We need a low driverless platform that runs under a loaded carrier, picks it up and takes it away. The customers are plants building heavy machinery. They run the vehicles themselves and repair them with their own fitters, so a worn or broken drive mustn't put one out for days: two people with a workshop hoist should swap it in two hours. Keep the whole thing under 1,000 kg for that hoist. We expect to build 200 a year.

The payload is 3,000 kg, with its centre up to 100 mm off the middle either way. Their carriers have a flat underside 410 mm above the floor and 1,400 mm clear between the legs. The feet must come at least 50 mm off the floor, within 15 seconds. Aisles are tight, so it has to travel in any direction, sideways included, and turn on the spot, empty, in a 2.8 m aisle. Laden, I want 1 m/s, 2 % ramps, and no trouble with dips and joints of 5 mm. Pick-up points have code marks on the floor; it should park within 10 mm there. It has to run 8 hours on a charge. The plants have flush 3 kW inductive charging plates that work across a gap of up to 50 mm, and 48 V service chargers in the workshop. People share the aisles, so work to ISO 3691-4. Floors are dusty and get wet-scrubbed. They'll also want to bolt their own adapters on top.

You've got our usual shop: machining, welding, sheet work, painting, assembly and some printing. Outside we have foundries, forges, gear cutters, moulders for plastics and rubber, extruders, hydraulics people and electronics houses.

---

**Grip without a heavy vehicle**

I allow 900 kg for the vehicle, so 3,900 kg moves. Pulling away at 0.3 m/s² up a 2 % ramp, with 1.5 % rolling resistance, takes 3,900 × (0.3 + 0.20 + 0.15) ≈ 2.5 kN. The height is just as hard: everything must pass under 410 mm, so I aim for 370 lowered.

Four roller-rimmed omnidirectional wheels would be the simplest way to go sideways. But each would put 9.6 kN onto one or two small rollers, on floors with joints. I choose two swivelling drive units on the centre line, 790 mm either side of the middle, with four bought casters carrying most of the weight.

The question is how to press the drive wheels down. About 11 kN gives 3 kN of pull at a friction of 0.27. A fixed spring of 11 kN would exceed the empty vehicle's own weight of about 9 kN and lift it off its casters. So the load must do the pressing. At each end two levers lie across the vehicle, with pins 320 mm from the centre line. Each has a caster on an outer arm of 110 mm. One carries the drive unit on its inner arm of 320 mm, and shackles hang the other from it. The drive wheels then take 110/430, or 26 %, of whatever rests on the pins, plus their own weight: about 3.4 kN empty and 11 kN laden.

Two degrees of lever travel move the drive wheels 15 mm against the casters. All casters stay down while the weight resting on the pins acts between them, and a payload 100 mm off centre is well inside that. Beyond it a rubber buffer over each caster catches the roll. The buffers have a price. In a 5 mm dip each is squeezed 1.3 mm and pushes with 1.7 kN, which takes 2 × 0.26 × 1.7 ≈ 0.9 kN off that drive unit. About half its empty load remains.

**Any direction from four wheel motors**

A steering motor with its own reducer would need room above each unit. Two driven wheels 300 mm apart steer by their speed difference instead: 2 × 750 N × 0.15 m = 225 Nm about the swivel. Each unit turns ±135°, and since the wheels reverse, ±90° already covers every direction. The axle block rocks ±3° on a 25 mm pin, so both wheels stay down.

Only 230 mm lies between the wheels, and a 1 kW servo is 170 mm long, so two won't fit in line. One sits ahead of the axle and one behind. A spur train of 24, 33 and 75 teeth brings the drive to the wheel axis, and a planetary stage of 12 and 96 teeth sits in the hub: 3.125 × 8 = 25:1. At 94 % efficiency 3.2 Nm becomes 75 Nm, so four 200 mm wheels pull 3 kN, and 6 kN briefly. At 115 rpm they run 1.2 m/s.

Two opposed taper roller bearings carry each hub. The spindle, planet carrier and ring gear are 42CrMo4, the other gears case-hardened 16MnCr5, and the case is milled from 6061. With 800 gearboxes a year a casting is conceivable, but its faces, pockets and bores would still need machining. The TPU tread is moulded onto a steel rim held by six M10 screws, so a worn wheel comes off without opening the gears.

Motor cables rise through the slewing ring's bore. They are held only on the axle block and beyond the servo drive, with 590 mm free between: 135°/0.59 m = 229° per metre, against 360° for the torsion cable I specify.

**Lifting inside 370 mm**

Hydraulic cylinders would fit, but four under an off-centre load need a way to stay level, and leaks would fall to the customer's fitters. Four separately driven screws need electronic synchronising. I use one servo, the same motor as at the wheels, turning four ball screw jacks through an H of shafts, so the deck stays level mechanically. Payload and deck weigh 31 kN. Through 40:1 and a 10 mm lead, 3.2 Nm gives 2π × 3.2 × 40 × 0.62/0.010 ≈ 50 kN. Ball screws run back, so the motor's brake holds the load: at most 31,000 × 0.010/(2π × 40) = 1.2 Nm, against 4.

Four 40 mm guide rods take side loads. The deck sits on the nuts' columns through rubber cushions, so the nuts see thrust alone. The deck is 10 mm S355 plate on channels, with eight M10 threads and two 20 mm locating bores for adapters.

**A frame the levers can pass through**

At 200 a year I stay with laser-cut S355 plate, welded in a fixture. A cast frame would need large patterns and still have to be machined. The levers cross the 8 mm main beams through windows 228 mm wide, which leave only 77 mm of web below. I estimate 120 MPa there with a centred load and about 170 with it 100 mm off both ways, to be confirmed by strain gauge. Welding pulls the plates, so the seats for jacks, gearboxes and guides are pads faced afterwards.

Covers are 2 mm DC01, folded and powder coated. At each corner the bends above and below the bevel curve two ways, which a folding press can't make, so four corner caps are pressed and welded in. The stop-button cups are printed in PA12.

**Water out, fitters in**

The middle bay holds the battery and controls. Bulkheads, a gutter, a bellows skirt and a belly window close it; equipment in the wheel bays is sealed by itself. The charging receiver lies 35 mm above the floor behind that window. Two 275° scanners at opposite corners look out through the open waist between bumper and covers, and a camera reads the floor codes. Safety edges run all round and there are six stop buttons.

Assembly runs from the frame to levers, drive units, lift, electrics, bulkheads, deck and covers. For service, the vehicle hangs from four M20 sockets. It must be set on four stands before anyone reaches beneath, and the drive unit, which would tip on its two wheels, wedged upright on a lift table before its screws come out; the stands' height is to be worked out. Eight screws open an end hatch; below it the motor and sensor cables unplug and come out of their clips, and four M12 screws release the drive unit downward. Two deck lids of 640 × 450 mm open the electrics and let the battery lift straight out. The price of the compact hub is that spindle and carrier, and hub and ring gear, are reamed together and must be replaced as pairs.

**Check against the brief**

- Under the carrier: met. 370 mm lowered against 410, and 1,222 mm over the bumpers against 1,400.
- Feet 50 mm up: nominally 60 mm, as the deck rises to 470. Deck bow and tyre squash use some of the 10 in hand; to be measured laden.
- Lift within 15 s: met by calculation, 100 mm at 10 mm/s in 10 s.
- 3,000 kg, 100 mm off centre both ways: casters and jacks hold by calculation, standing on a level floor. The worst caster carries about 9.4 kN of its 11.8, the worst jack about 12 of 25. Frame and deck under this load, uneven floors and a hard sideways stop are to be tested. In sideways travel the leading casters trail 55 mm inward, and the worst then carries about 12.7 × 320/375 ≈ 10.8 kN. At the 6 kN peak such a stop adds about 3 kN to it for each metre of the payload centre's height above the floor, and so passes its rating with any full payload on a carrier 410 mm high. So the control must brake more gently sideways; how gently depends on that height, which I have to ask the plants.
- Travel in any direction: met, as both units swivel past 90° each way.
- Turning in 2.8 m: met, 2.49 m over the corner buttons.
- 1 m/s and 2 % ramps: met by calculation with the casters trailing, 1.2 m/s and 3 kN against 2.5. Swinging laden casters round can take another 27 kN × 11/55 × 0.6 ≈ 3.2 kN, for an assumed scrub radius of 11 mm on the 55 mm trail. Such a start up a ramp needs nearly all of the 6 kN peak and a friction of about 0.52; to be tested. A wet floor can't be relied on for that, so casters with a longer trail are to be worked out.
- 5 mm dips and joints: the drive wheels stay loaded in a dip by calculation. Starting with two laden 125 mm casters against a 5 mm step takes about 2 × 6.8 kN × √(62.5² − 57.5²)/57.5 ≈ 5.8 kN, close to the 6 kN peak. That start and the grip on wet floors are to be tested. With the payload 100 mm off, the two leading casters carry 15 kN lengthways or 17 kN sideways and need 6.4 or 7.2 kN: a miss. The control must back off and take the step rolling, as ½ × 3,900 × 0.3² ≈ 175 J exceeds the climb's 17 kN × 5 mm = 85 J; that needs free room behind.
- Parking within 10 mm: to be tested.
- 8 hours: 500 W mean uses 4.0 of the battery's 4.8 kWh. The mean power is an estimate, to be tested. Aged to 80 %, the battery holds only 3.8 kWh, so it must be larger or the mean power lower.
- Charging: the gap is met at 35 mm, and a 48 V service socket is fitted. The make of the plants' plates must be known before the receiver is chosen, and the heating of the steel floor 25 mm beside it measured at 3 kW.
- Adapters on top: met, with the deck's eight threads and two locating bores.
- Under 1,000 kg: estimated at 800 to 900 kg. To be weighed.
- Drive swap in two hours: to be tested.
- Dust and wet scrubbing: to be tested.
- ISO 3691-4: to be assessed.

Three weak spots remain, and all are open. The lowering deck passes the covers with 2 to 3 mm and no guard, so the lift moves only while the scanner fields are clear. The scanners can't see a hand on the covers, so a pressure-sensitive strip along the deck's lower edge must stop the lift; its squeeze and its room beside the skirt are to be worked out. The model below has none of the changes I call for; this strip, the bumper's corners, the stands, a way to lower the deck by hand, the limit on sideways braking and the control's rolling run at a step hold up its release. The corner buttons lead the bumper by 13 mm on the diagonal, so the scanners must protect the corners. In tight aisles their fields are short, so the bumper's corners must be bent tighter until they touch first; the radius is to be worked out. And the lift brake has no manual release: with a flat battery the wheels can be freed, but the load stays up. It needs a hand release that also slows the deck, since the ball screws run back; this is still to be designed.

design.py (build123d, millimetres) builds the pieces and their assembly, and ends with product, the parts list, where each made piece names the folder of its shop programs. Its other words: bodies: what moves as one, the first standing still; joins: how the copies of a body hold; joints: a tree, each at 0 in the pose drawn; stops: copies that meet at the end of a range; loops: pins that close a linkage; couples: gears, screws, belts and cables; rolls: how it runs on the floor; cables: drawn only; order: each copy with the way it comes from, and how far; show: about six seconds of the product at work; along: threaded on before the wire is fixed; slings: cloth or cord fast to two bodies; bends: pressed aside as the other moves; carries: the load of its use; yearly: how many are made in a year; spec: the ratings, loads, sizes and flows of such a product; drives: what moves each axis; tools: tool points with their payload; tolerances: datums, sizes and fits that matter, by piece. Part 1 of 5:

FILE: design.py
"""Omnidirectional lifting platform for 3000 kg. x runs across, y along, z up; the deck stands raised."""

from collections import defaultdict
from functools import cache, wraps
from math import acos, asin, copysign, cos, degrees, pi, radians, sin, sqrt, tan

from build123d import *


# Cover band
BAND_X, BAND_Y, BAND_Z0, BAND_Z1 = 600, 1100, 190, 367
CORNER_R, BEVEL, RIM, COVER_T = 60, 20, 70, 2
SEAM_Y, SEAM_GAP = 690, 3
CAP_Z = BAND_Z1 - BEVEL - 4  # weld seam of the corner caps
CAMERA_Z, CAMERA_W, CAMERA_H = 232, 90, 25
LIGHT_W, LIGHT_H = 490, 18
BLANK_W, BLANK_H, BLANK_T, BLANK_Z = 226, 80, 1.5, 298  # blanking plate of each end
BLANK_SCREWS = [(u, BLANK_Z + z) for u in (-98, 98) for z in (-31, 31)]
STOP_Z, CUP_D, CORNER_CUP_DEPTH, SIDE_CUP_DEPTH, BEZEL_D = 314, 47, 20, 21, 53
BUTTON_HOLE = 22.3  # IEC 60947-5-1
START_AT = (-437, 286)
DISPLAY_Z0, DISPLAY_Z1, DISPLAY_ANGLE = 208, 229, 40  # window for the scanner's display
HOIST_Y, HOIST_Z, HOIST_HOLE, HOIST_BAR = 750, 232, 22, 40
SCREW_HIGH, SCREW_LOW, SCREW_OVER_LIGHT, SCREW_UNDER_HOIST = 323, 206, 229, HOIST_Z - 30
END_POSTS, SIDE_POSTS, SHORT_POST, COVER_POST_T = (-320, 320), (-630, 300, 650), -228, 5
RIM_SCREWS = [(x, 40) for x in (-450, -200, 200, 450)] + [(s * (BAND_X - 40), 138) for s in (-1, 1)]
PANEL_WINDOW = (-572, -280, 225, 338)
ISOLATOR_WINDOW = (375, 463, BAND_Z0 - 5, 298)
SERVICE_WINDOW = (520, 623, 242, 317)
PANEL_DEPTH, ISOLATOR_DEPTH, ISOLATOR_Z = 3, 28, 256
SCREEN_AT, SCREEN_W, SCREEN_H = (-482, 282), 108, 66
PANEL_COLUMNS, BUTTON_ROW, SOCKET_ROW = (-384, -346, -308), 310, 260
SCANNER_AT, SCANNER_BACK, SCANNER_SCREWS = (540, -1040), 56, [(-30, 262), (30, 262)]

# Waist, plinth and bumper
WAIST_X, WAIST_Y, WAIST_CUT, WAIST_Z1 = 535, 1025, 135, 194
PLINTH_X, PLINTH_Y, PLINTH_R, PLINTH_Z0, PLINTH_Z1 = 583, 1083, 72, 76, 128
APRON_T, APRON_SCREW_Z, APRON_END_SCREWS, APRON_LEG_SCREW, APRON_TAB_SCREW = 2, 145, (-260, 0, 260), 704, 878
BUMPER_W, BUMPER_WEB, BUMPER_SCREW_Z, CLINCH_HOLE = 28, 5, 97, 5.4
BUMPER_END_SCREWS, BUMPER_LEG_SCREW, SIDE_SCREWS = (-360, 0, 360), 735, (-630, -210, 210, 630)

# Deck, skirt and hatches
DECK_X, DECK_Y, DECK_T, DECK_TOP, STROKE = 528, 683, 10, 470, 100
DECK_UNDER = DECK_TOP - DECK_T
SKIRT_Z0, SKIRT_T, FOLDS, FOLD_DEPTH = 340, 1.2, 6, 18
SKIRT_SEAM_Y, SKIRT_SEAM_W = 415, 20
UPPER_INSET, LOWER_INSET, STRIP_W, STRIP_T = 33, 58, 20, 5
SKIRT_END_SCREWS, SKIRT_SIDE_SCREWS = (-465, -155, 155, 465), (-600, -300, 0, 300, 600)
RAIL_END_SCREWS, RAIL_SIDE_SCREWS = (-420, -140, 140, 420), (-600, -200, 200, 600)
RAIL_W, RAIL_T, RAIL_INSET, RAIL_END_POSTS, RAIL_SIDE_POSTS = 50, 5, 35, (-250, 250), (-560, 100, 560)
REST_END_PINS, REST_SIDE_PINS, REST_H, REST_HOLE = (-360, 360), (-450, 450), 6, 10  # carry the upper strips while the deck is off
GUTTER_X, GUTTER_Y, GUTTER_T, DRAIN_D = 560, 688, 1.5, 10  # reaches under the covers' rim and the hatch frames
DRAINS = [(s * 545, -673) for s in (1, -1)]  # of each end
RAIL_Z = SKIRT_Z0 - GUTTER_T
CROSS_CHANNEL_Y, LOCATING_D = 560, 20
LOAD_HOLES = [(u * x, v * y) for x, y in ((250, CROSS_CHANNEL_Y), (400, 200)) for u in (-1, 1) for v in (-1, 1)]  # over the channels
LOCATING_BORES = [(0, -CROSS_CHANNEL_Y), (0, CROSS_CHANNEL_Y)]
LID_X, LID_Y0, LID_Y1, LID_GAP, LEDGE_W, LEDGE_T = 320, -510, -60, 2, 20, 5  # one over the electrics, one over the battery
LID_SCREWS = [(x, y) for x in (-290, 0, 290) for y in (LID_Y0 + LEDGE_W / 2, LID_Y1 - LEDGE_W / 2)]
LID_PULLS = [(s * (LID_X - LEDGE_W / 2), (LID_Y0 + LID_Y1) / 2) for s in (-1, 1)]
HATCH_T, HATCH_FRAME_T, HATCH_Y0 = 3, 4, DECK_Y + 3
HATCH_Z = BAND_Z1 - COVER_T
HATCH_SCREWS = [(x, -y) for x in (-450, -125, 125, 450) for y in (700, 1016)]
HATCH_POSTS = [(s * x, -y) for s in (-1, 1) for x, y in ((300, 702), (540, 850), (260, 1040))]
HATCH_OPENING, HATCH_PULLS = (-512, 512, -1004, -718, 20), [(-370, -700), (370, -700)]
GASKET_T, GASKET_GAP = 1.5, 1

# Frame
FLOOR_Z0, FLOOR_Z, FLOOR_Y = 35, 43, 650
BAY_Z0, FRAME_Z, BAY_Y0, BAY_X, BAY_Y1, BAY_CUT, BAY_OPENING = 202, 212, 515, 565, 1065, 150, 450
WEB_T, BEAM_X, END_Z0 = 8, 287, 76
SILL_Z, SILL_R = 112, 35  # of the levers' windows in the main beams
ROOT_GAP = 1  # of the butt welds between main beams and floor plate
CROSS_Y = BAY_Y0 - WEB_T
SIDE_T, SIDE_X, END_Y, SHELF_X = 6, WAIST_X - APRON_T, WAIST_Y - APRON_T, 472
CASTER_X, CASTER_H, CASTER_D, CASTER_W, CASTER_TRAIL, CASTER_WEB, CASTER_AXLE = 430, 165, 125, 45, 55, 7, 25
CASTER_PLATE_L, CASTER_PLATE_W, CASTER_PLATE_T, LOCK_WASHER_T = 159, 114, 8, 2.5
CASTER_HOLES = [(x, y) for x in (-66.5, 66.5) for y in (-43, 43)]  # top plate 4 1/2 x 6 1/4 inch
LEAD_HOLE, SHAFT_HOLE, SLEEVE_L = 16, 40, 8
FOOT_DEPTH = 58  # screws of the brackets behind the band

# Drive unit
UNIT_Y, TRACK, WHEEL_D, WHEEL_W, TREAD_T = 790, 300, 200, 70, 10
AXLE_Z = WHEEL_D / 2
SWIVEL_RANGE, ROCK_RANGE = 135, 3
BLOCK_X, BLOCK_Y, BLOCK_H = 58, 45, 70
PIN_D, BUSH_D, CHEEK_Y, CHEEK_T, KEEPER_T, KEEPER_FLAT = 25, 32, 50, 15, 4, 8.5
BUSH_FLANGE, FORK_SHIM_T = 2.8, 2  # each welded fork is 4.4 wider than what goes into it; shims of 0.5 to 3.5 a side leave 0.4 of play
KEEPER_SCREWS, CHEEK_SLOT = [(-16, 22), (16, 22)], (0, 57, 76, 32)
SWIVEL_Z0, SWIVEL_Z1, RING_H, RING_D, RING_STEP = 200, 213, 28, 280, 4
INNER_PCD, OUTER_PCD, CABLE_BORE = 180, 250, 60
SLEW_MODULE, SLEW_TEETH, ENCODER_TEETH = 2, 72, 18
ENCODER_R = SLEW_MODULE * (SLEW_TEETH - ENCODER_TEETH) / 2
ENCODER_SCREWS, ENCODER_SHAFT_L, ENCODER_FLAT, PINION_SCREW_Z = [(-25, 0), (25, 0)], 43, 4, 20
PLATE_Z0 = SWIVEL_Z1 + RING_STEP + RING_H
PLATE_Z1 = PLATE_Z0 + 14
PEG_R, PEG_D, BUFFER_D, SWITCH_ANGLE, SWITCH_REACH = 180, 16, 30, 134, 22
BUFFER_ANGLE = SWIVEL_RANGE + 2 * degrees(asin((PEG_D + BUFFER_D) / 4 / PEG_R))
PLATE_X, PLATE_Y = 182, 108  # this edge stops against the caster lever

# Torsion loops of the motor cables. Each is held by a clamp on the axle block and by a clip beyond its servo drive, and
# nowhere between. x and y are measured from the swivel axis, for the pair that leaves toward +x.
POWER_D, FEEDBACK_D = 9, 6
CLAMP_STUDS, CLAMP_RISE, CLAMP_T, CLAMP_PITCH = [(-30, 0), (30, 0)], 45, 12, 18
CLAMP_Z = AXLE_Z + BLOCK_H / 2 + CLAMP_RISE
STANDOFF_H, STUD_L, FAIRLEAD_AT, CLIP_AT = 120, 10, (298, 42), (500, 0)
FAIRLEAD_W, FAIRLEAD_H, FAIRLEAD_T = 50, 25, 2
CLIP_W, CLIP_T, CLIP_REACH, CLIP_RISE = 15, 1.5, 16, 6
TAIL_X, TAIL_SHIFT, POWER_TAIL_Z, FEEDBACK_TAIL_Z = 538, 40, 293, 308  # where the fixed ends turn back to the drive

# Load sharing. At each end two levers lie across the vehicle, each with a caster on its outer arm. One carries the drive
# unit, and a shackle hangs the other from it. Arms of 320 and 110 put 26 % of any load on the drive wheels; 2 degrees move these 15
# against the casters. All casters stay down while the weight acts within the pins: with 3000 kg 415 off centre standing, and 205 in
# the hardest sideways stop. Beyond that the rubber springs give 1100 Nm a degree against the 670 that the leaning load adds.
# y is measured from the drive unit.
PIVOT_X, PIVOT_Z, LEVER_RANGE, LEVER_SPRING_D = 320, 160, 2, 60
LEVER_T, LEVER_Z0, CRANK_X, CRANK_W, CRANK_Z = 15, 131, 240, 64, 329
DRIVE_CHEEK_Y, SHACKLE_Y, CASTER_CHEEK_Y, TUBE_Y, LUG_Y = 58, 75.5, 88, 109, 114
TUBE_D, TUBE_BORE, LEVER_PAD_L, LEVER_PAD_T = 44, 30, 160, 12
HORN_Z, NOSE_Z, EYE_R, SHACKLE_T, SHACKLE_PIN, SHACKLE_PIN_L, SHACKLE_BUSH = 329, 289, 18, 12, 16, 16, 18
STRAP_X, STRAP_W, STRAP_T, STRAP_PROUD, STRAP_SCREWS = 160, 36, 18, 2, [(0, -32), (0, 32)]

# Wheel gearbox, 25:1; z is measured outward along the axle from the swivel axis, x toward the motor
SPUR_MODULE, PINION_TEETH, IDLER_TEETH, GEAR_TEETH = 1.5, 24, 33, 75
HUB_MODULE, SUN_TEETH, PLANET_TEETH, RING_TEETH, SHIFT = 1, 12, 42, 96, 0.3
BACKLASH, GEAR_W, GEAR_WASHER_T, SHIM_T = 0.08, 14, 3, 1
IDLER_X = SPUR_MODULE * (GEAR_TEETH + IDLER_TEETH) / 2
MOTOR_X = IDLER_X + SPUR_MODULE * (IDLER_TEETH + PINION_TEETH) / 2
PLANET_R = HUB_MODULE * (SUN_TEETH + PLANET_TEETH) / 2
CASE_Z0, POCKET_Z, CASE_Z1, CASE_H = BLOCK_X + 12, 94, 106, 68
CASE_OUTLINE = [(-70, -CASE_H, 13), (75, -CASE_H, 40), (170, -48, 13), (170, 48, 13), (75, CASE_H, 40), (-70, CASE_H, 13)]
CASE_POCKETS = [(0, 120), (IDLER_X, 58), (MOTOR_X, 46)]
CASE_SCREWS = [(x, s * y) for x, y in ((-57, 55), (50, 55), (122, 46)) for s in (-1, 1)]
CASE_DOWELS = [(85, -46), (-62, 32)]  # the first lies by the motor pinion and sets its mesh
BLOCK_SCREWS, BLOCK_DOWELS = [(x, y) for x in (-32, 32) for y in (-22, 22)], [(-32, 0), (32, 0)]
SPIGOT_D, SPINDLE_PCD, GROOVE_D, GROOVE_W, GROOVE_DEPTH = 40, 84, 52, 3, 1.6
HUB_Z0, HUB_FLANGE_Z, HUB_D, WHEEL_PCD = (TRACK - WHEEL_W) / 2, 129, 120, 144
TAPER_BORE, TAPER_D, TAPER_W, TAPER_Z0, TAPER_Z1 = 50, 72, 15, 124, 164  # ISO 355, 32910
SUN_D, SUN_BEARING_D, SUN_BEARING_W, SUN_BEARINGS = 12, 28, 8, (100, 148)  # ISO 15, 6001 with C3 play
CONE_SEAT = TAPER_BORE - 0.015  # g6: the cones slide on the standing spindle
CUP_SEAT, SUN_BEARING_SEAT = TAPER_D - 0.04, SUN_BEARING_D - 0.005  # press fits; the last is light, K6
CARRIER_Z, CARRIER_PCD, RING_Z0, RING_Z1, RING_PILOT, RING_PCD, CAP_RIM_Z = 177, 39, 174, 194.5, 102, 111, 198
GEAR_Z0, GEAR_Z1 = POCKET_Z - 16, POCKET_Z - 1
MOTOR_FLANGE, MOTOR_PILOT, MOTOR_PCD, MOTOR_SHAFT = 80, 70, 90, 19  # 80 mm servo flange

# Lift
JACK_X, JACK_Y, GUIDE_Y, GUIDE_D, FLANGE_PCD = 400, 450, 570, 40, 78
GUIDE_L, COLLAR_D, COLLAR_H, COLLAR_LIP, COLLAR_PCD, COLLAR_PRESS = 240, 76, 45, 3, 58, 0.04
LINE_Z, LINE_D, LEAD, JACK_RATIO, REDUCER_RATIO, OVERTRAVEL = 93, 20, 10, 4, 10, 5
SPLITTER_REACH, JACK_REACH, SHAFT_GAP, COUPLING_D, COUPLING_L = 80, 93, 6, 55, 58
DATUM_T, GEARBOX_PAD_W, GUIDE_PAD_W, GUIDE_PILOT = 8, 130, 96, 60  # welded pads, faced and bored in one set-up of the frame
GEARBOX_SCREWS = [(x, y) for x in (-50, 50) for y in (-50, 50)]
GEARBOX_DOWELS = [(-50, -35), (50, -35)]  # off centre, so a gearbox fits one way round only
NUT_Z, NUT_L, COLUMN_D, COLUMN_GRIP, COLUMN_SCREWS, FLAG_D, FLAG_H = 320, 82, 98, 27, [(0, -38), (0, 38)], 110, 8
REDUCER_Y, REDUCER_L, REDUCER_PCD, REDUCER_PILOT = -128, 120, 70, 50
CHANNEL_W, LONG_CHANNEL_W, CHANNEL_H, CHANNEL_T, CHANNEL_Y = 60, 100, 50, 5, GUIDE_Y + COLLAR_D / 2
SEAT_T, CUSHION_D, CUSHION_T, SCREW_WAY, PLUG_HOLE = 10, 96, 5, 54, 22
SEAT_Z = DECK_UNDER - CHANNEL_H - SEAT_T
COLUMN_H = SEAT_Z - CUSHION_T - NUT_Z
END_SWITCH_X = JACK_X + FLAG_D / 2 + 1 + SWITCH_REACH
END_SWITCH_Z = (NUT_Z + 6 - STROKE, NUT_Z + 2)  # they see a column's flange at each end of the stroke

# Electrics
BATTERY_Y, BATTERY_RAIL, BATTERY_SCREWS = 322, 40, [(x, y) for x in (-225, 225) for y in (-147, 147)]
PAD_Z, PAD_SCREWS, PAD_FEET = 68, [(x, y) for x in (-100, 100) for y in (-80, 80)], [(x, y) for x in (-180, 180) for y in (-80, 80)]
GEAR_TRAY_X, GEAR_TRAY_Y, SPACER_H, GEAR_TRAY_T = 173, -285, 10, 8
GEAR_TRAY_Z = FLOOR_Z + SPACER_H + GEAR_TRAY_T
GEAR_TRAY_SCREWS = [(x, y) for x in (-98, 98) for y in (-186, 186)]
BOARD_W, BOARD_L, BOARD_T, BOARD_Y, BOARD_LIFT = 140, 90, 1.6, 120, 8
BOARD_SCREWS = [(x, y) for x in (-65, 0, 65) for y in (-25, 25)]
FAN_X, FAN_Z, FILTER_T = 412, 274, 10
FAN_SCREWS = [(x, y) for x in (-35.75, 35.75) for y in (-35.75, 35.75)]  # 80 mm fan
BELLY_T = 2
BELLY_SCREWS = [(s * x, y) for s in (1, -1) for x, y in ((80, 64), (166, 160), (166, 320), (166, 478), (55, 478))]
TRAY_X, TRAY_W, TRAY_Y, TRAY_SCREWS = 313, 58, 620, [(18, -600), (18, 600)]
BULKHEAD_Y, BULKHEAD_T, BULKHEAD_GAP, BULKHEAD_FOOT = 664, 2, 3, (352, 520)  # shuts the middle bay off from a wheel bay
BULKHEAD_SCREWS = [(s * x, 14 - BULKHEAD_Y) for s in (1, -1) for x in (362, 480)]
HOOD_X, HOOD_Y, HOOD_Z, BAND_SEAL_T = 188, 558, 280, 12
ENTRY_X, ENTRY_T, ENTRY_PITCH, ENTRY_SCREWS = 329, 10, 18, [(-28, 0), (28, 0)]
# Cable entries of the bulkheads: end, x as seen from that end, and each cable's diameter, column and row
ENTRY_LEFT = {"power": (10, 1, 2), "logic": (6, 1, 1), "trunk": (8, 1, 0), "lights": (4, 1, -1), "antenna": (3, -1, 2), "scanner": (5, -1, 1), "camera": (4, -1, 0)}
ENTRIES = {
    "Front right entry": (0, ENTRY_X, {"power": (10, 1, 2), "logic": (6, 1, 1)}),
    "Front left entry": (0, -ENTRY_X, {**ENTRY_LEFT, "radio": (5, -1, -1)}),
    "Rear left entry": (1, ENTRY_X, ENTRY_LEFT),
    "Rear right entry": (1, -ENTRY_X, {"charge": (14, 1, 2), "power": (10, 1, 1), "pad": (10, 1, 0), "logic": (6, 1, -1),
                                       "main": (11, -1, 2), "control": (5, -1, 1), "precharge": (4, -1, 0)}),
    "Rear side entry": (1, -498, {"isolator": (11, -1, 1), "plus": (8, 1, 1), "minus": (8, 1, 0)}),
}
# Bought modules with two fixing ears: what it is, length, width, height, plugs, cooling ribs, grams, finish
MODULES = {
    "Servo drive": ("servo drive 48 V, 30 A, 60 A peak, IP65 with sealed plugs, STO, CAN and a 24 V input for logic and brake", 150, 100, 40, 5, 6, 900, "black paint"),
    "Converter": ("DC/DC converter 48 V to 24 V 480 W", 160, 70, 45, 3, 4, 900, "aluminium"),
    "Distributor": ("fused distribution block 48 V 200 A, five ways of 40 A and one of 5 A, with brake chopper 58 V 150 A", 170, 50, 40, 10, 0, 600, "#8a8d90 plastic"),
    "Contactor": ("DC contactor 200 A, coil 24 V, with mirror contact", 60, 56, 62, 3, 0, 450, "black plastic"),
    "Main fuse": ("fuse 160 A, control fuse 15 A and precharge fuse 5 A in a sealed holder, IP67", 80, 34, 36, 4, 0, 250, "#b9772a plastic"),
    "Branch breaker": ("electronic circuit breaker 24 V, five ways of 2 to 6 A", 60, 34, 36, 6, 0, 120, "#8a8d90 plastic"),
    "Brake module": ("24 V distributor, five fused ways of 2 A, with a release relay and diodes for four brakes", 110, 40, 40, 8, 0, 200, "#8a8d90 plastic"),
    "Precharge module": ("precharge relay with resistor 22 ohm", 60, 34, 30, 3, 0, 150, "#8a8d90 plastic"),
    "Computer": ("fanless navigation computer 24 V 60 W", 170, 110, 55, 11, 7, 1800, "#5a6068 paint"),
    "Safety controller": ("safety controller PL e with CANopen Safety, 8k2 edge inputs and timed outputs, 24 V 10 W", 170, 60, 85, 18, 0, 700, "yellow plastic"),
    "Network switch": ("Ethernet switch, 8 ports with PoE, 24 V 8 W", 150, 44, 36, 9, 0, 400, "#2f5f9a paint"),
    "Inertial sensor": ("inertial sensor, USB, 1 W", 40, 40, 22, 1, 0, 80, "#c8641e paint"),
    "Floor camera": ("floor code camera with ring light 24 V 5 W", 60, 60, 60, 1, 0, 250, "#2f5f9a paint"),
    "Braking resistor": ("braking resistor 0.5 ohm 500 W, 7 kW for 2 s", 160, 80, 45, 1, 4, 1300, "aluminium"),
    "Junction box": ("safe I/O box PL e on CANopen Safety, with OSSD, stop and 8k2 edge inputs and STO outputs, IP67, 24 V 4 W", 170, 60, 26, 15, 0, 500, "yellow plastic"),
    "Radio": ("WLAN client 24 V 6 W, IP65", 170, 80, 34, 4, 3, 500, "#5a6068 paint"),
    "Charge controller": ("inductive charging rectifier 48 V 3 kW with a switched service input, IP65", 170, 66, 44, 5, 4, 3200, "aluminium"),
    "Sounder": ("sounder 24 V 3 W, IP65", 60, 50, 44, 1, 2, 150, "black plastic"),
}
POWER_MODULES = [("Servo drive", 0, -143), ("Converter", 0, -50), ("Distributor", 0, 20), ("Contactor", -52, 90), ("Contactor", 52, 90),
                 ("Precharge module", -52, 156), ("Branch breaker", 52, 156)]
CONTROL_MODULES = [("Computer", 0, -140), ("Safety controller", 0, -45), ("Network switch", 0, 22)]
FLOOR_MODULES = [("Inertial sensor", -140, 136), ("Brake module", -190, 90), ("Braking resistor", 182, 105)]
READER_Y, READER_Z, READER_FEET = 102, 100, [(-70, 0), (70, 0)]  # the floor camera reads from 100
BAY_MODULE_X, DRIVE_Y, JUNCTION_Y, SOUNDER_AT, ANTENNA_AT = 400, 770, 880, (-190, -1005), (210, -1051)
MAIN_FUSE = ("Main fuse", -370, -965)  # under the rear hatch
BUMPER_LEAD, LIGHT_PLUG, SCANNER_PLUGS = (170, -995, 92), 160, [(-10, 245), (10, 245)]
BOARD_PLUGS = {"supply": (50, -36), "bus": (-15, -36), "front": (-45, -36), "right fan": (28, -36), "left fan": (12, -36),
               "rear": (-45, 36), "left light": (-18, 36), "right light": (18, 36)}

# ---------------------------------------------------------------- Features that the pieces share

CUT = Mode.SUBTRACT
CENTRE = [(0, 0)]
WALL = Plane.XZ  # a face of the band, seen from outside; +y points into the vehicle
PITCH = {3: 0.5, 4: 0.7, 5: 0.8, 6: 1, 8: 1.25, 10: 1.5, 12: 1.75, 20: 2.5}  # ISO 261
CLEARANCE = {3: 3.4, 4: 4.5, 5: 5.5, 6: 6.6, 8: 9, 10: 11, 12: 13.5}  # ISO 273
COVER_HOLE = {4: 5.2, 5: 6.5}  # covers are set on the welded frame
SLOT_PLAY, SLOT_FLOAT, SLOT_LEAD_IN = 0.04, 1, 0.5  # room of a dowel across its slot and each way along it; chamfer of the mouth
EDGE_BREAK = 0.3  # of cut edges that a hand meets, before coating; it is not drawn
S355, S235, DC01, C45 = "structural steel S355", "mild steel S235", "steel DC01", "steel C45"
GEAR_STEEL, ALLOY_STEEL, ALUMINIUM, SHEET_ALUMINIUM = "case-hardening steel 16MnCr5", "alloy steel 42CrMo4", "aluminium 6061-T6", "aluminium 5052-H32"
LIGHT, BLACK, SLATE, GREY, ZINC = "#cdd1cf paint", "#1d1f23 paint", "#30353e paint", "#3b3e43 paint", "zinc steel"

PIECES = {}  # the parts list
HOLES = defaultdict(list)  # drilled holes of each piece
SLOTS = defaultdict(list)  # milled dowel slots of each piece
PROFILES = {}  # turned outline of each piece
_drawing = []


def piece(name, **entry):
    """Enters a piece in the parts list."""
    def enter(make):
        PIECES[name] = entry

        @cache
        @wraps(make)
        def build():
            _drawing.append(name)
            part = make()
            _drawing.pop()
            return part
        build.name = name
        return build
    return enter


def made(name, material, finish, **more):
    return piece(name, folder=name.lower().replace(" ", "_"), material=material, finish=finish, **more)


def bought(name, what, finish, grams, **more):
    return piece(name, bought=what, finish=finish, grams=grams, **more)


def polar(r, angle):
    return r * cos(radians(angle)), r * sin(radians(angle))


def circle_of(pcd, count, start=0):
    return [polar(pcd / 2, start + 360 * k / count) for k in range(count)]


def shifted(spots, place):
    return [tuple((place * Pos(*spot)).position)[:2] for spot in spots]


def outline(corners):
    """A closed sketch through (x, y) or (x, y, radius)."""
    with BuildSketch() as sketch:
        with BuildLine():
            Polyline(*[c[:2] for c in corners], close=True)
        make_face()
        for x, y, r in (c for c in corners if len(c) == 3 and c[2]):
            fillet(sketch.vertices().sort_by_distance((x, y, 0))[0], r)
    return sketch.sketch


def rectangle(x0, x1, y0, y1, r=0):
    return outline([(x0, y0, r), (x1, y0, r), (x1, y1, r), (x0, y1, r)])


def slot(x, y, length, width):
    with BuildSketch() as sketch:
        with Locations((x, y)):
            SlotOverall(length, width)
    return sketch.sketch


def folded(points, t, r):
    """The section of a sheet that lies to the right of a line, with inside radius r at its bends."""
    line = [Vector(p) for p in points]
    ways = [(b - a).normalized() for a, b in zip(line, line[1:])]
    near, far = [], []
    for p, before, after in zip(line, ways[:1] + ways, ways + ways[-1:]):
        q = p + (before + after).cross(Vector(0, 0, t)) / (1 + before.dot(after))
        turn = before.cross(after).Z
        radii = (0, 0) if abs(turn) < 1e-9 else (r, r + t) if turn > 0 else (r + t, r)
        near.append((p.X, p.Y, radii[0]))
        far.append((q.X, q.Y, radii[1]))
    return outline(far + near[::-1])


def prism(sketch, z0, z1, on=Plane.XY, mode=Mode.ADD):
    extrude(on.offset(z0) * sketch, z1 - z0, dir=on.z_dir, mode=mode)


def block(x0, x1, y0, y1, z0, z1, r=0, on=Plane.XY, mode=Mode.ADD):
    prism(rectangle(x0, x1, y0, y1, r), z0, z1, on, mode)


def rod(d, z0, z1, spots=CENTRE, on=Plane.XY, mode=Mode.ADD):
    with Locations(*[on.location * Pos(x, y, (z0 + z1) / 2) for x, y in spots]):
        Cylinder(d / 2, abs(z1 - z0), mode=mode)


def turned(*corners):
    """Revolves (diameter, z) or (diameter, z, chamfer) about z."""
    line, points = [Vector(c[0] / 2, c[1]) for c in corners], []
    for k, (corner, p) in enumerate(zip(corners, line)):
        sides = (line[k - 1], line[(k + 1) % len(line)])
        points += [p + (q - p).normalized() * corner[2] for q in sides] if len(corner) == 3 else [p]
    profile = [(p.X, p.Y) for p in points]
    if _drawing:
        PROFILES[_drawing[-1]] = profile
    revolve(Plane.XZ * outline(profile), Axis.Z)


def top(z):
    return Plane.XY.offset(z)


def under(z):
    """A face that looks down; x stays and y turns round."""
    return Plane((0, 0, z), (1, 0, 0), (0, 0, -1))


def drilled(d, spots, on, depth, blind=False, **how):
    """Holes into a face. how: flat, countersink, counterbore, ream, or tap with its depth and pitch."""
    with Locations(*[on.location * Pos(*spot) for spot in spots]):
        down = (Align.CENTER, Align.CENTER, Align.MAX)
        Cylinder(d / 2, depth, align=down, mode=CUT)
        if "tap" in how:
            Cylinder(how["tap"] / 2, how["tap_depth"], align=down, mode=CUT)
        if "counterbore" in how:
            Cylinder(how["counterbore"][0] / 2, how["counterbore"][1], align=down, mode=CUT)
        if "countersink" in how:
            Cone(d / 2, how["countersink"] / 2, (how["countersink"] - d) / 2, align=down, mode=CUT)
        if blind:
            with Locations((0, 0, -depth)):
                Cone(0, d / 2, d / 2 / tan(radians(59)), align=down, mode=CUT)
    entry = PIECES[_drawing[-1]]
    for at in map(on.from_local_coords, spots):
        HOLES[_drawing[-1]].append(dict(at=tuple(at), along=tuple(-on.z_dir), d=d, depth=depth, blind=blind, **how))
        if "tap" in how and "bought" in entry:
            entry.setdefault("threads", []).append(
                {"male": False, "d": how["tap"], "pitch": how["pitch"], "from": tuple(at), "to": tuple(at - on.z_dir * how["tap_depth"])})


def tapped(m, spots, on, depth, blind=False, pitch=None):
    pitch = pitch or PITCH[m]
    drilled(m - pitch, spots, on, depth + 3 * pitch * blind, blind, tap=m, tap_depth=depth, pitch=pitch)


def reamed(d, spots, on, depth, blind=False, **how):
    """H7, with a lead-in. paired=True: reamed through two pieces while they are screwed together."""
    drilled(d, spots, on, depth, blind, ream=d, countersink=d + 1, **how)


def dowel_slot(d, dowels, mouth, back):
    """For the second of two dowels. It points at the first, so it clocks the plate whatever their distance."""
    first, second = map(Vector, dowels)
    face, depth = Plane((second.X, second.Y, mouth), first - second, (0, 0, mouth - back)), abs(mouth - back)
    flanks, lead_in = (face * slot(0, 0, width + 2 * SLOT_FLOAT, width) for width in (d + SLOT_PLAY, d + SLOT_PLAY + 2 * SLOT_LEAD_IN))
    extrude(flanks, -depth, mode=CUT)
    extrude(lead_in, -SLOT_LEAD_IN, taper=45, mode=CUT)
    SLOTS[_drawing[-1]].append(dict(at=tuple(face.origin), along=tuple(-face.z_dir), d=d, depth=depth, rim=flanks.wire()))


def countersunk(m, spots, on, depth):
    drilled(CLEARANCE[m], spots, on, depth, countersink=2.24 * m)  # ISO 10642


def tooth_flanks(module, teeth, shift=0, inner=False):
    """Root, middle and tip of each involute flank, 20 degrees, with a tooth on +x; inner: the room in a ring gear, with a tooth of the ring on +x."""
    pitch_r, pressure = module * teeth / 2, radians(20)
    base = pitch_r * cos(pressure)
    root, tip = (pitch_r + module * (shift + k) for k in ((-1, 1.25) if inner else (-1.25, 1)))
    thick = module * (pi / 2 + 2 * shift * tan(pressure)) + (BACKLASH if inner else -BACKLASH)
    start = max(root, base)
    radii = [root] * (root < base) + [start, (2 * start + tip) / 3, tip]
    roll = [acos(min(base / r, 1)) for r in radii]
    half = [degrees(thick / 2 / pitch_r + tan(pressure) - pressure - tan(a) + a) for a in roll]
    return [[polar(r, 360 * (k + inner / 2) / teeth + side * a) for r, a in zip(radii, half)][::-side] for k in range(teeth) for side in (-1, 1)]


def gear(module, teeth, shift=0, inner=False):
    flanks = tooth_flanks(module, teeth, shift, inner)
    edges = []
    for k, (flank, following) in enumerate(zip(flanks, flanks[1:] + flanks[:1])):
        curve, foot = (flank[:3], flank[2:]) if k % 2 else (flank[-3:], flank[:-2])
        edges += [Edge.make_three_point_arc(*curve), Edge.make_line(flank[-1], following[0])]
        if len(foot) == 2:
            edges.append(Edge.make_line(*foot))
    return Face(Wire.combine(edges)[0])


def tip_d(module, teeth, shift=0):
    return module * (teeth + 2 + 2 * shift)


def key_shape(d, width, depth, z, length, on=Plane.XY, mode=Mode.ADD):
    """A parallel key, or its seat, on the +x side of a shaft: DIN 6885 A."""
    prism(slot(z, 0, length, width), d / 2 - depth, d / 2 - depth + width, Plane(on.origin, on.z_dir, on.x_dir), mode)


def wall(x, y, turn):
    """An upright face through x, y that looks along -y, turned about z."""
    return Plane(Pos(x, y) * Rot(0, 0, turn) * WALL.location)


def across(face):
    """The section plane of a wall: depth and height."""
    return Plane(face.origin, -face.z_dir, face.x_dir)


ENDS = [Rot(0, 0, 0), Rot(0, 0, 180)]  # the vehicle is the same from both ends
FRONT, REAR = (end * Pos(0, -BAND_Y) for end in ENDS)
RIGHT, LEFT = (end * Pos(BAND_X, 0) * Rot(0, 0, 90) for end in ENDS)
FACES = [FRONT, RIGHT, REAR, LEFT]
CORNER_CUT = CORNER_R * (1 - sqrt(0.5))
CORNERS = [wall(s * (BAND_X - CORNER_CUT), CORNER_CUT, s * 45) for s in (1, -1)]  # of an end cover; the first has the scanner
SCANNER = Pos(*SCANNER_AT) * Rot(0, 0, 45)

# ---------------------------------------------------------------- Covers

COVER_LEG = BAND_Y - SEAM_Y - SEAM_GAP / 2
COVER_HALF = SEAM_Y - SEAM_GAP / 2


def band_section(z0=BAND_Z0, rim=RIM):
    return folded([(0, z0), (0, BAND_Z1 - BEVEL), (BEVEL, BAND_Z1), (rim, BAND_Z1)], COVER_T, COVER_T)


def pierce(sketch, on=WALL):
    prism(sketch, -COVER_T, 0, on, CUT)


def pierce_holes(d, spots, on=WALL):
    rod(d, -COVER_T, 0, spots, on, CUT)


def camera_and_light_openings():
    pierce(slot(0, CAMERA_Z, CAMERA_W + 1, CAMERA_H + 1))
    pierce(rectangle(-LIGHT_W / 2, LIGHT_W / 2, BAND_Z0 - 5, BAND_Z0 + LIGHT_H, 1))


def post_screws(posts, low=SCREW_LOW):
    return [(u, z) for u in posts for z in (low, SCREW_HIGH)]


SIDE_COVER_SCREWS = post_screws(SIDE_POSTS) + [(SHORT_POST, SCREW_OVER_LIGHT), (SHORT_POST, SCREW_HIGH)]


@made("End cover", DC01, LIGHT)
def make_end_cover():
    with BuildPart() as p:
        prism(folded([(BAND_X, COVER_LEG), (BAND_X, 0), (-BAND_X, 0), (-BAND_X, COVER_LEG)], COVER_T, CORNER_R - COVER_T), BAND_Z0, CAP_Z)
        for s in (1, -1):
            side = wall(s * BAND_X, 0, s * 90)
            prism(band_section(), *sorted((s * CORNER_R, s * COVER_LEG)), across(side))
            pierce_holes(HOIST_HOLE, [(s * (BAND_Y - HOIST_Y), HOIST_Z)], side)
            pierce_holes(COVER_HOLE[5], post_screws([s * (BAND_Y - HOIST_Y)], SCREW_UNDER_HOIST), side)
        block(CORNER_R - BAND_X - 1, BAND_X - CORNER_R + 1, CORNER_R, RIM + 1, HATCH_Z, BAND_Z1, mode=CUT)  # the rims pass each other
        prism(band_section(), CORNER_R - BAND_X, BAND_X - CORNER_R, Plane.YZ)
        camera_and_light_openings()
        pierce(rectangle(-85, 85, BLANK_Z - 25, BLANK_Z + 25, 5))  # behind the blanking plate
        pierce_holes(CLINCH_HOLE, BLANK_SCREWS)
        pierce_holes(COVER_HOLE[5], post_screws(END_POSTS))
        pierce_holes(BUTTON_HOLE, [START_AT])
        for corner in CORNERS:  # cut in the flat, so the edges point at the corner's axis
            rims = [[corner.from_local_coords(((CORNER_R - depth) * tan(asin((CUP_D + 1) / 2 / (CORNER_R - COVER_T))) * u, STOP_Z + (CUP_D + 1) / 2 * v, -depth))
                     for u, v in circle_of(2, 24)] for depth in (-1, 10)]
            loft([Face(Wire([Edge.make_spline(rim, periodic=True, parameters=list(range(25)))])) for rim in rims], mode=CUT)
        wedge = [(0, 0)] + [polar(2 * CORNER_R, s * DISPLAY_ANGLE - 45) for s in (-1, 1)]
        prism(outline(shifted(wedge, Pos(BAND_X - CORNER_R, CORNER_R))), DISPLAY_Z0, DISPLAY_Z1, mode=CUT)
        rod(COVER_HOLE[4], HATCH_Z, BAND_Z1, RIM_SCREWS, mode=CUT)
    return p.part


@made("Blanking plate", DC01, LIGHT)
def make_blanking_plate():
    with BuildPart() as p:
        block(-BLANK_W / 2, BLANK_W / 2, BLANK_Z - BLANK_H / 2, BLANK_Z + BLANK_H / 2, 0, BLANK_T, 5)
        rod(CLEARANCE[4], 0, BLANK_T, BLANK_SCREWS, mode=CUT)
    return p.part


@made("Corner cap", DC01, LIGHT)
def make_corner_cap():
    with BuildPart() as p:  # welded into the end cover and ground flush
        revolve(Plane((CORNER_R, 0, -CAP_Z), (-1, 0, 0), (0, 1, 0)) * band_section(CAP_Z, CORNER_R), Axis.Z, 90)
    return p.part


def side_cover():
    prism(band_section(), -COVER_HALF, COVER_HALF, Plane.YZ)
    camera_and_light_openings()
    pierce_holes(CUP_D + 1, [(0, STOP_Z)])
    pierce_holes(COVER_HOLE[5], SIDE_COVER_SCREWS)


@made("Control side cover", DC01, LIGHT)
def make_control_side_cover():
    with BuildPart() as p:
        side_cover()
        for window in (PANEL_WINDOW, ISOLATOR_WINDOW, SERVICE_WINDOW):
            pierce(rectangle(*window, 2))
    return p.part


@made("Plain side cover", DC01, LIGHT)
def make_plain_side_cover():
    with BuildPart() as p:
        side_cover()
    return p.part


def cup_hollow(depth):
    rod(CUP_D - 5, -depth, 5, mode=CUT)
    rod(BUTTON_HOLE, -depth - 3, 0, mode=CUT)


@made("Side stop cup", "PA12", "#e8a70c plastic")
def make_side_stop_cup():
    with BuildPart() as p:  # the button stands 9.5 proud of the bezel for a stroke of 4, and ends level with the safety edge
        rod(BEZEL_D, 0, 1.5)
        rod(CUP_D, -SIDE_CUP_DEPTH - 3, 0)
        cup_hollow(SIDE_CUP_DEPTH)
    return p.part


@made("Corner stop cup", "PA12", "#e8a70c plastic")
def make_corner_stop_cup():
    corner_axis = [(0, -CORNER_R)]
    with BuildPart() as p:
        rod(BEZEL_D, -10, 5)
        rod(2 * CORNER_R + 0.2, -BEZEL_D, BEZEL_D, corner_axis, Plane.XZ, CUT)
        rod(CUP_D, -CORNER_CUP_DEPTH - 3, 4)
        rod(2 * CORNER_R + 3, -BEZEL_D, BEZEL_D, corner_axis, Plane.XZ, Mode.INTERSECT)
        cup_hollow(CORNER_CUP_DEPTH)
    return p.part


GUIDE_SECTION = [(0.5, 0), (8, 0), (8, LIGHT_H + 3), (COVER_T, LIGHT_H + 3), (COVER_T, LIGHT_H - 1), (0.5, LIGHT_H - 1)]


@made("Light guide", "acrylic", "#c9d6d0 plastic")
def make_light_guide():
    with BuildPart() as p:
        prism(outline(GUIDE_SECTION), 1 - LIGHT_W / 2, LIGHT_W / 2 - 1, Plane.YZ)
    return p.part


def hatch_outline():
    x, y = BAND_X - RIM - 1, BAND_Y - RIM - 1
    return rectangle(-x, x, -y, -HATCH_Y0, 3)


@made("Hatch", S235, SLATE)
def make_hatch():
    with BuildPart() as p:
        prism(hatch_outline(), 0, HATCH_T)
        countersunk(4, HATCH_SCREWS, top(HATCH_T), HATCH_T)
        tapped(5, HATCH_PULLS, top(HATCH_T), HATCH_T)  # for two screw-in knobs; the gasket shuts them
    return p.part


@made("Hatch gasket", "foam", "black rubber")
def make_hatch_gasket():
    with BuildPart() as p:  # closed-cell EPDM, self-adhesive, squeezed by a third
        prism(hatch_outline(), 0, GASKET_T)
        prism(rectangle(*HATCH_OPENING), 0, GASKET_T, mode=CUT)
        rod(COVER_HOLE[5], 0, GASKET_T, HATCH_SCREWS, mode=CUT)
    return p.part


@made("Hatch frame", S235, BLACK)
def make_hatch_frame():
    x, y = BAND_X - 25, BAND_Y - 25
    with BuildPart() as p:
        prism(outline([(-x, -y, CORNER_R - 25), (x, -y, CORNER_R - 25), (x, -HATCH_Y0, 2), (-x, -HATCH_Y0, 2)]), -HATCH_FRAME_T, 0)
        prism(rectangle(*HATCH_OPENING), -HATCH_FRAME_T, 0, mode=CUT)
        tapped(4, HATCH_SCREWS + shifted(RIM_SCREWS, FRONT), Plane.XY, HATCH_FRAME_T)
        countersunk(5, HATCH_POSTS, Plane.XY, HATCH_FRAME_T)
    return p.part


# ---------------------------------------------------------------- Waist, plinth and bumper

APRON_Y = SEAM_Y + 0.5  # where the end aprons begin


def waist_line(inset=0):
    x, y, cut = WAIST_X - inset, WAIST_Y - inset, WAIST_CUT - inset * (2 - sqrt(2))
    half = [(x, -APRON_Y), (x, cut - y), (x - cut, -y)]
    return half + [(-u, v) for u, v in half[::-1]]


PLINTH_LINE = [(PLINTH_X, -APRON_Y), (PLINTH_X, -PLINTH_Y), (-PLINTH_X, -PLINTH_Y), (-PLINTH_X, -APRON_Y)]
WAIST_FIXINGS = [(wall(0, -WAIST_Y, 0), [(u, APRON_SCREW_Z) for u in APRON_END_SCREWS])] + [
    (wall(s * WAIST_X, -y, s * 90), [(0, APRON_SCREW_Z)]) for s in (1, -1) for y in (APRON_LEG_SCREW, APRON_TAB_SCREW)]
BUMPER_FIXINGS = [(wall(0, -PLINTH_Y, 0), [(u, BUMPER_SCREW_Z) for u in BUMPER_END_SCREWS])] + [
    (wall(s * PLINTH_X, -BUMPER_LEG_SCREW, s * 90), [(0, BUMPER_SCREW_Z)]) for s in (1, -1)]


@made("End waist", DC01, BLACK)
def make_end_waist():
    with BuildPart() as p:
        prism(folded(waist_line(), APRON_T, APRON_T), PLINTH_Z1, WAIST_Z1)
        for face, spots in WAIST_FIXINGS:
            pierce_holes(COVER_HOLE[5], spots, face)
    return p.part


@made("End ledge", DC01, SLATE)
def make_end_ledge():
    edge = [(x, y, r) for (x, y), r in zip(PLINTH_LINE, (0, PLINTH_R, PLINTH_R, 0))]
    with BuildPart() as p:
        prism(outline(edge[::-1] + waist_line(APRON_T)), PLINTH_Z1 - APRON_T, PLINTH_Z1)
    return p.part


@made("End plinth", DC01, SLATE)
def make_end_plinth():
    with BuildPart() as p:
        prism(folded(PLINTH_LINE, APRON_T, PLINTH_R - APRON_T), PLINTH_Z0, PLINTH_Z1 - APRON_T)
        pierce_holes(10, [BUMPER_LEAD[::2]], wall(0, -PLINTH_Y, 0))
        for face, spots in BUMPER_FIXINGS:
            pierce_holes(CLINCH_HOLE, spots, face)
    return p.part


@made("Side apron", DC01, BLACK)
def make_side_apron():
    ledge = PLINTH_X - WAIST_X
    with BuildPart() as p:
        prism(folded([(0, PLINTH_Z0), (0, PLINTH_Z1), (ledge, PLINTH_Z1), (ledge, WAIST_Z1)], APRON_T, APRON_T), 1 - APRON_Y, APRON_Y - 1, Plane.YZ)
        pierce_holes(COVER_HOLE[5], [(u, APRON_SCREW_Z) for u in SIDE_SCREWS], WALL.offset(-ledge))
        pierce_holes(CLINCH_HOLE, [(u, BUMPER_SCREW_Z) for u in SIDE_SCREWS])
        pierce_holes(10, [(0, LINE_Z)])
    return p.part


def bumper_section():
    z = PLINTH_Z0
    return outline([(0, z), (0, z + 27), (-BUMPER_WEB, z + 27, 2), (-BUMPER_WEB, z + 15), (-BUMPER_W, z + 14, 6), (-BUMPER_W, z, 6)])


@bought("End bumper", "safety edge 28 x 27, U-shaped, 8k2, with steel sleeves in its holes", "black rubber", 900, material="rubber EPDM")
def make_end_bumper():
    x, y = PLINTH_X - PLINTH_R, PLINTH_Y - PLINTH_R
    with BuildPart() as p:
        prism(bumper_section(), 0, x, across(wall(0, -PLINTH_Y, 0)))
        revolve(across(wall(x, -PLINTH_Y, 0)) * bumper_section(), Axis((x, -y, 0), (0, 0, 1)), 90)
        prism(bumper_section(), -y, -APRON_Y, across(wall(PLINTH_X, 0, 90)))
        mirror(about=Plane.YZ)
        rod(9, -SLEEVE_L, 0, [BUMPER_LEAD[::2]], wall(0, -PLINTH_Y, 0))  # cable sleeve
        for face, spots in BUMPER_FIXINGS:
            rod(CLEARANCE[4], 0, BUMPER_WEB, spots, face, CUT)
    return p.part


@bought("Side bumper", "safety edge 28 x 27, straight, 8k2, with steel sleeves in its holes", "black rubber", 700, material="rubber EPDM")
def make_side_bumper():
    with BuildPart() as p:
        prism(bumper_section(), 1 - APRON_Y, APRON_Y - 1, Plane.YZ)
        rod(9, -SLEEVE_L, 0, [(0, LINE_Z)], WALL)  # cable sleeve
        rod(CLEARANCE[4], 0, BUMPER_WEB, [(u, BUMPER_SCREW_Z) for u in SIDE_SCREWS], WALL, CUT)
    return p.part


# ---------------------------------------------------------------- Deck and skirt

DECK_ENDS = [end * Pos(0, -DECK_Y) for end in ENDS]
DECK_SIDES = [end * Pos(DECK_X, 0) * Rot(0, 0, 90) for end in ENDS]
JACKS = [(x, y) for x in (JACK_X, -JACK_X) for y in (-JACK_Y, JACK_Y)]
GUIDES = [(x, y) for x in (JACK_X, -JACK_X) for y in (-GUIDE_Y, GUIDE_Y)]
JACK_SCREWS = [spot for jack in JACKS for spot in shifted(COLUMN_SCREWS, Pos(*jack))]
COLLAR_SCREWS = circle_of(COLLAR_PCD, 4, 45)
GUIDE_SCREWS = [spot for guide in GUIDES for spot in shifted(COLLAR_SCREWS, Pos(*guide))]


def round_deck(end_row, side_row, inset):
    return [spot for edges, row in ((DECK_ENDS, end_row), (DECK_SIDES, side_row)) for edge in edges for spot in shifted([(u, inset) for u in row], edge)]


EDGE_SCREWS = round_deck(SKIRT_END_SCREWS, SKIRT_SIDE_SCREWS, UPPER_INSET)
RAIL_SCREWS = round_deck(RAIL_END_SCREWS, RAIL_SIDE_SCREWS, LOWER_INSET)
RAIL_POSTS = round_deck(RAIL_END_POSTS, RAIL_SIDE_POSTS, RAIL_INSET)
RESTS = round_deck(REST_END_PINS, REST_SIDE_PINS, UPPER_INSET)


def lid_outline(grow):
    return rectangle(-LID_X - grow, LID_X + grow, LID_Y0 - grow, LID_Y1 + grow, max(12 + grow, 5))

@made("Deck plate", S355, BLACK)
def make_deck_plate():
    with BuildPart() as p:
        block(-DECK_X, DECK_X, -DECK_Y, DECK_Y, -DECK_T, 0, 3)
        for end in ENDS:
            prism(end * lid_outline(LID_GAP), -DECK_T, 0, mode=CUT)
        rod(PLUG_HOLE, -DECK_T, 0, GUIDE_SCREWS + JACK_SCREWS, mode=CUT)  # for the driver
        countersunk(5, EDGE_SCREWS, Plane.XY, DECK_T)
        tapped(10, LOAD_HOLES, Plane.XY, DECK_T)
        reamed(LOCATING_D, LOCATING_BORES, Plane.XY, DECK_T)
    return p.part


@made("Deck lid", ALUMINIUM, BLACK)
def make_deck_lid():
    with BuildPart() as p:  # 8 kg; lifted by two screw-in knobs, whose holes the ledge shuts
        prism(lid_outline(0), -DECK_T, 0)
        countersunk(5, LID_SCREWS, Plane.XY, DECK_T)
        tapped(5, LID_PULLS, Plane.XY, DECK_T)
    return p.part


@bought("Lid seal", "self-adhesive sealing tape 8 x 3, closed-cell EPDM foam, 2.2 m", "black rubber", 8, material="foam")
def make_lid_seal():
    with BuildPart() as p:  # round the lid's edge, so the lid bears on its ledge metal to metal
        prism(lid_outline(3), 1 - DECK_T, -1)
        prism(lid_outline(0), -DECK_T, 0, mode=CUT)
    return p.part


@made("Lid ledge", S355, BLACK)
def make_lid_ledge():
    with BuildPart() as p:
        prism(lid_outline(12), -LEDGE_T, 0)
        prism(lid_outline(-LEDGE_W), -LEDGE_T, 0, mode=CUT)
        tapped(5, LID_SCREWS, Plane.XY, LEDGE_T)
    return p.part


def blanking_plug(hole):
    with BuildPart() as p:
        turned((0, 0), (hole + 0.3, 0), (hole + 0.3, -7, 1), (hole - 5, -7), (hole - 5, -2), (0, -2))
    return p.part


@bought("Deck plug", "flush blanking plug for a 22 mm hole", "black rubber", 2, material="rubber EPDM")
def make_deck_plug():
    return blanking_plug(PLUG_HOLE)


@bought("Bore plug", "flush blanking plug for a 20 mm hole", "black rubber", 2, material="rubber EPDM")
def make_bore_plug():
    return blanking_plug(LOCATING_D)


@bought("Thread plug", "flush push-in blanking plug for a 10 mm tapped hole", "black rubber", 0.5, material="rubber EPDM")
def make_thread_plug():
    return blanking_plug(10)


def seat_holes(t, ends):
    """For a ball screw, the two screws of its column, and the four of a guide collar."""
    rod(SCREW_WAY, 0, t, [(s * JACK_Y, 0) for s in ends], mode=CUT)
    drilled(12, [(s * JACK_Y + y, 0) for s in ends for _, y in COLUMN_SCREWS], top(t), t)
    drilled(CLEARANCE[8], [(s * GUIDE_Y + x, y) for s in ends for x, y in COLLAR_SCREWS], top(t), t)


@made("Cross channel", S355, BLACK)
def make_cross_channel():
    half = JACK_X - LONG_CHANNEL_W / 2
    with BuildPart() as p:
        block(-half, half, -CHANNEL_W / 2, CHANNEL_W / 2, 0, CHANNEL_H)
        block(-half, half, CHANNEL_T - CHANNEL_W / 2, CHANNEL_W / 2 - CHANNEL_T, CHANNEL_T, CHANNEL_H, mode=CUT)
    return p.part


@made("Long channel", S355, BLACK)
def make_long_channel():
    half = LONG_CHANNEL_W / 2
    with BuildPart() as p:  # lies over two jacks and two guides
        prism(folded([(half, CHANNEL_H), (half, 0), (-half, 0), (-half, CHANNEL_H)], CHANNEL_T, 8), -CHANNEL_Y, CHANNEL_Y, Plane.YZ)
        seat_holes(CHANNEL_T, (1, -1))
    return p.part


@made("Deck seat", S355, BLACK)
def make_deck_seat():
    with BuildPart() as p:  # all four are faced in one set-up of the welded deck
        block(JACK_Y - 55, CHANNEL_Y, -LONG_CHANNEL_W / 2, LONG_CHANNEL_W / 2, 0, SEAT_T, 3)
        seat_holes(SEAT_T, (1,))
    return p.part


def deck_outline(inset):
    return rectangle(inset - DECK_X, DECK_X - inset, inset - DECK_Y, DECK_Y - inset)


@bought("Skirt", "lift table bellows 1054 x 1364, rubber-coated fabric", "black rubber", 2200, material="rubber EPDM", flexible=True)
def make_skirt():
    height = DECK_UNDER - SKIRT_Z0
    rise = height / FOLDS / 2
    outer = [(1 + FOLD_DEPTH * (1 - k % 2), k * rise) for k in range(2 * FOLDS + 1)]
    root = 1 + FOLD_DEPTH * (1 - SKIRT_T / rise)
    inner = [(inset + 2 * SKIRT_T, z) for inset, z in [(root, SKIRT_T), *outer[1:-1], (root, height - SKIRT_T)]]
    with BuildPart() as p:
        loft([top(z) * deck_outline(inset) for inset, z in outer], ruled=True)
        lap = [(DECK_X - inset + 0.8, z) for inset, z in outer] + [(DECK_X - UPPER_INSET, height), (DECK_X - UPPER_INSET, 0)]
        prism(outline(lap), -SKIRT_SEAM_Y - SKIRT_SEAM_W, -SKIRT_SEAM_Y, Plane.XZ)  # the fabric's lap seam
        prism(deck_outline(LOWER_INSET + STRIP_W / 2), 0, height, mode=CUT)
        prism(deck_outline(UPPER_INSET + STRIP_W / 2), rise, height, mode=CUT)
        loft([top(z) * deck_outline(inset) for inset, z in inner], ruled=True, mode=CUT)
        rod(CLEARANCE[5], height - SKIRT_T, height, EDGE_SCREWS, mode=CUT)
        rod(CLEARANCE[5], 0, SKIRT_T, RAIL_SCREWS + RESTS, mode=CUT)
    return p.part


def clamp_strip(row, rests=()):
    with BuildPart() as p:
        block(row[0] - 15, row[-1] + 15, -STRIP_W / 2, STRIP_W / 2, 0, STRIP_T)
        if rests:
            drilled(REST_HOLE, [(u, 0) for u in rests], under(0), STRIP_T, countersink=REST_HOLE + 2)
            tapped(5, [(u, 0) for u in row], top(STRIP_T), STRIP_T)
        else:
            drilled(CLEARANCE[5], [(u, 0) for u in row], top(STRIP_T), STRIP_T)
    return p.part


@made("Upper end strip", S235, ZINC)
def make_upper_end_strip():
    return clamp_strip(SKIRT_END_SCREWS, REST_END_PINS)


@made("Upper side strip", S235, ZINC)
def make_upper_side_strip():
    return clamp_strip(SKIRT_SIDE_SCREWS, REST_SIDE_PINS)


@made("Lower end strip", S235, ZINC)
def make_lower_end_strip():
    return clamp_strip(RAIL_END_SCREWS)


@made("Lower side strip", S235, ZINC)
def make_lower_side_strip():
    return clamp_strip(RAIL_SIDE_SCREWS)


def skirt_rail(half, posts, row, rests):
    with BuildPart() as p:
        block(-half, half, 20, 20 + RAIL_W, -RAIL_T, 0)
        countersunk(5, [(u, RAIL_INSET) for u in posts], Plane.XY, RAIL_T)
        tapped(5, [(u, LOWER_INSET) for u in row] + [(u, UPPER_INSET) for u in rests], Plane.XY, RAIL_T)
    return p.part


@made("End rail", S235, ZINC)
def make_end_rail():
    return skirt_rail(DECK_X - 21 - RAIL_W, RAIL_END_POSTS, RAIL_END_SCREWS, REST_END_PINS)


@made("Side rail", S235, ZINC)
def make_side_rail():
    return skirt_rail(DECK_Y - 20, RAIL_SIDE_POSTS, RAIL_SIDE_SCREWS, REST_SIDE_PINS)


@bought("Strip rest", "spacer 5.3 x 16 x 6", "aluminium", 3)
def make_strip_rest():
    return sleeve(5.3, 16, REST_H)


@made("Gutter", SHEET_ALUMINIUM, BLACK)
def make_gutter():
    t, side, end = GUTTER_T, HATCH_Z - 1.5, HATCH_Z - HATCH_FRAME_T - 1.5
    with BuildPart() as p:  # the skirt's foot is clamped onto it; its four corner seams are welded shut, which is not drawn
        prism(folded([(GUTTER_X, side), (GUTTER_X, RAIL_Z), (-GUTTER_X, RAIL_Z), (-GUTTER_X, side)], t, t), 2 * t - GUTTER_Y, GUTTER_Y - 2 * t, Plane.XZ)
        prism(folded([(GUTTER_Y, end), (GUTTER_Y, RAIL_Z), (-GUTTER_Y, RAIL_Z), (-GUTTER_Y, end)], t, t), 2 * t - GUTTER_X, GUTTER_X - 2 * t, Plane.YZ)
        prism(deck_outline(20 + RAIL_W), RAIL_Z, SKIRT_Z0, mode=CUT)
        rod(CLEARANCE[5], RAIL_Z, SKIRT_Z0, RAIL_SCREWS + RESTS, mode=CUT)
        rod(DRAIN_D, RAIL_Z, SKIRT_Z0, [spot for turn in ENDS for spot in shifted(DRAINS, turn)], mode=CUT)
    return p.part


@bought("Drain tube", "rubber drain tube 10 x 145 with grommet head", "black rubber", 12, material="rubber EPDM")
def make_drain_tube():
    with BuildPart() as p:  # ends outside the waist, above the scan plane
        turned((DRAIN_D - 3, -145), (DRAIN_D, -145), (DRAIN_D, -GUTTER_T - 3), (DRAIN_D + 2, -GUTTER_T), (DRAIN_D, -GUTTER_T), (DRAIN_D, 0), (DRAIN_D + 6, 0), (DRAIN_D + 6, 1),
               (DRAIN_D - 3, 1))
    return p.part


# ---------------------------------------------------------------- Sensors and controls, with their brackets

def middle(window):
    return (window[0] + window[1]) / 2


CAMERA_DEPTH, CAMERA_SCREWS = 26, [(-22.5, CAMERA_Z), (22.5, CAMERA_Z)]
CAMERA_FEET = [(-35, FOOT_DEPTH), (35, FOOT_DEPTH)]
PANEL_FEET = [(u, FOOT_DEPTH + 20) for u in (PANEL_WINDOW[0] + 10, middle(PANEL_WINDOW), PANEL_WINDOW[1] - 2)]
ISOLATOR_FEET = [(middle(ISOLATOR_WINDOW) + u, FOOT_DEPTH) for u in (-33, 33)]
SERVICE_FEET = [(middle(SERVICE_WINDOW) + u, FOOT_DEPTH) for u in (-45, 45)]
SERVICE_AT = (middle(SERVICE_WINDOW), (SERVICE_WINDOW[2] + SERVICE_WINDOW[3]) / 2)
SCREEN_DEPTH, SCREEN_SCREWS = 28, [(-44, 0), (44, 0)]
SOCKET_SCREWS = [(x, y) for x in (-37, 37) for y in (-17, 17)]
SCANNER_FEET = [(-30, SCANNER_BACK + 36), (30, SCANNER_BACK + 36)]


def standing_angle(u0, u1, depth, z1, feet, t=COVER_T):
    """A folded bracket that stands on the frame, with its foot pointing inward."""
    prism(folded([(feet[0][1] + 10, FRAME_Z), (depth, FRAME_Z), (depth, z1)], t, t), u0, u1, Plane.YZ)
    rod(CLEARANCE[5], FRAME_Z, FRAME_Z + t, feet, mode=CUT)


@made("Camera bracket", DC01, BLACK)
def make_camera_bracket():
    with BuildPart() as p:
        standing_angle(-45, 45, CAMERA_DEPTH, CAMERA_Z + 14, CAMERA_FEET)
        pierce_holes(CLEARANCE[3], CAMERA_SCREWS, WALL.offset(-CAMERA_DEPTH))
        pierce(slot(0, CAMERA_Z, 20, 12), WALL.offset(-CAMERA_DEPTH))
    return p.part


@made("Scanner bracket", DC01, BLACK)
def make_scanner_bracket():
    with BuildPart() as p:
        standing_angle(-45, 45, SCANNER_BACK, 280, SCANNER_FEET, 3)
        rod(CLEARANCE[5], -3, 0, SCANNER_SCREWS, WALL.offset(-SCANNER_BACK), CUT)
        prism(slot(0, SCANNER_PLUGS[0][1], 44, 20), -3, 0, WALL.offset(-SCANNER_BACK), CUT)
    return p.part
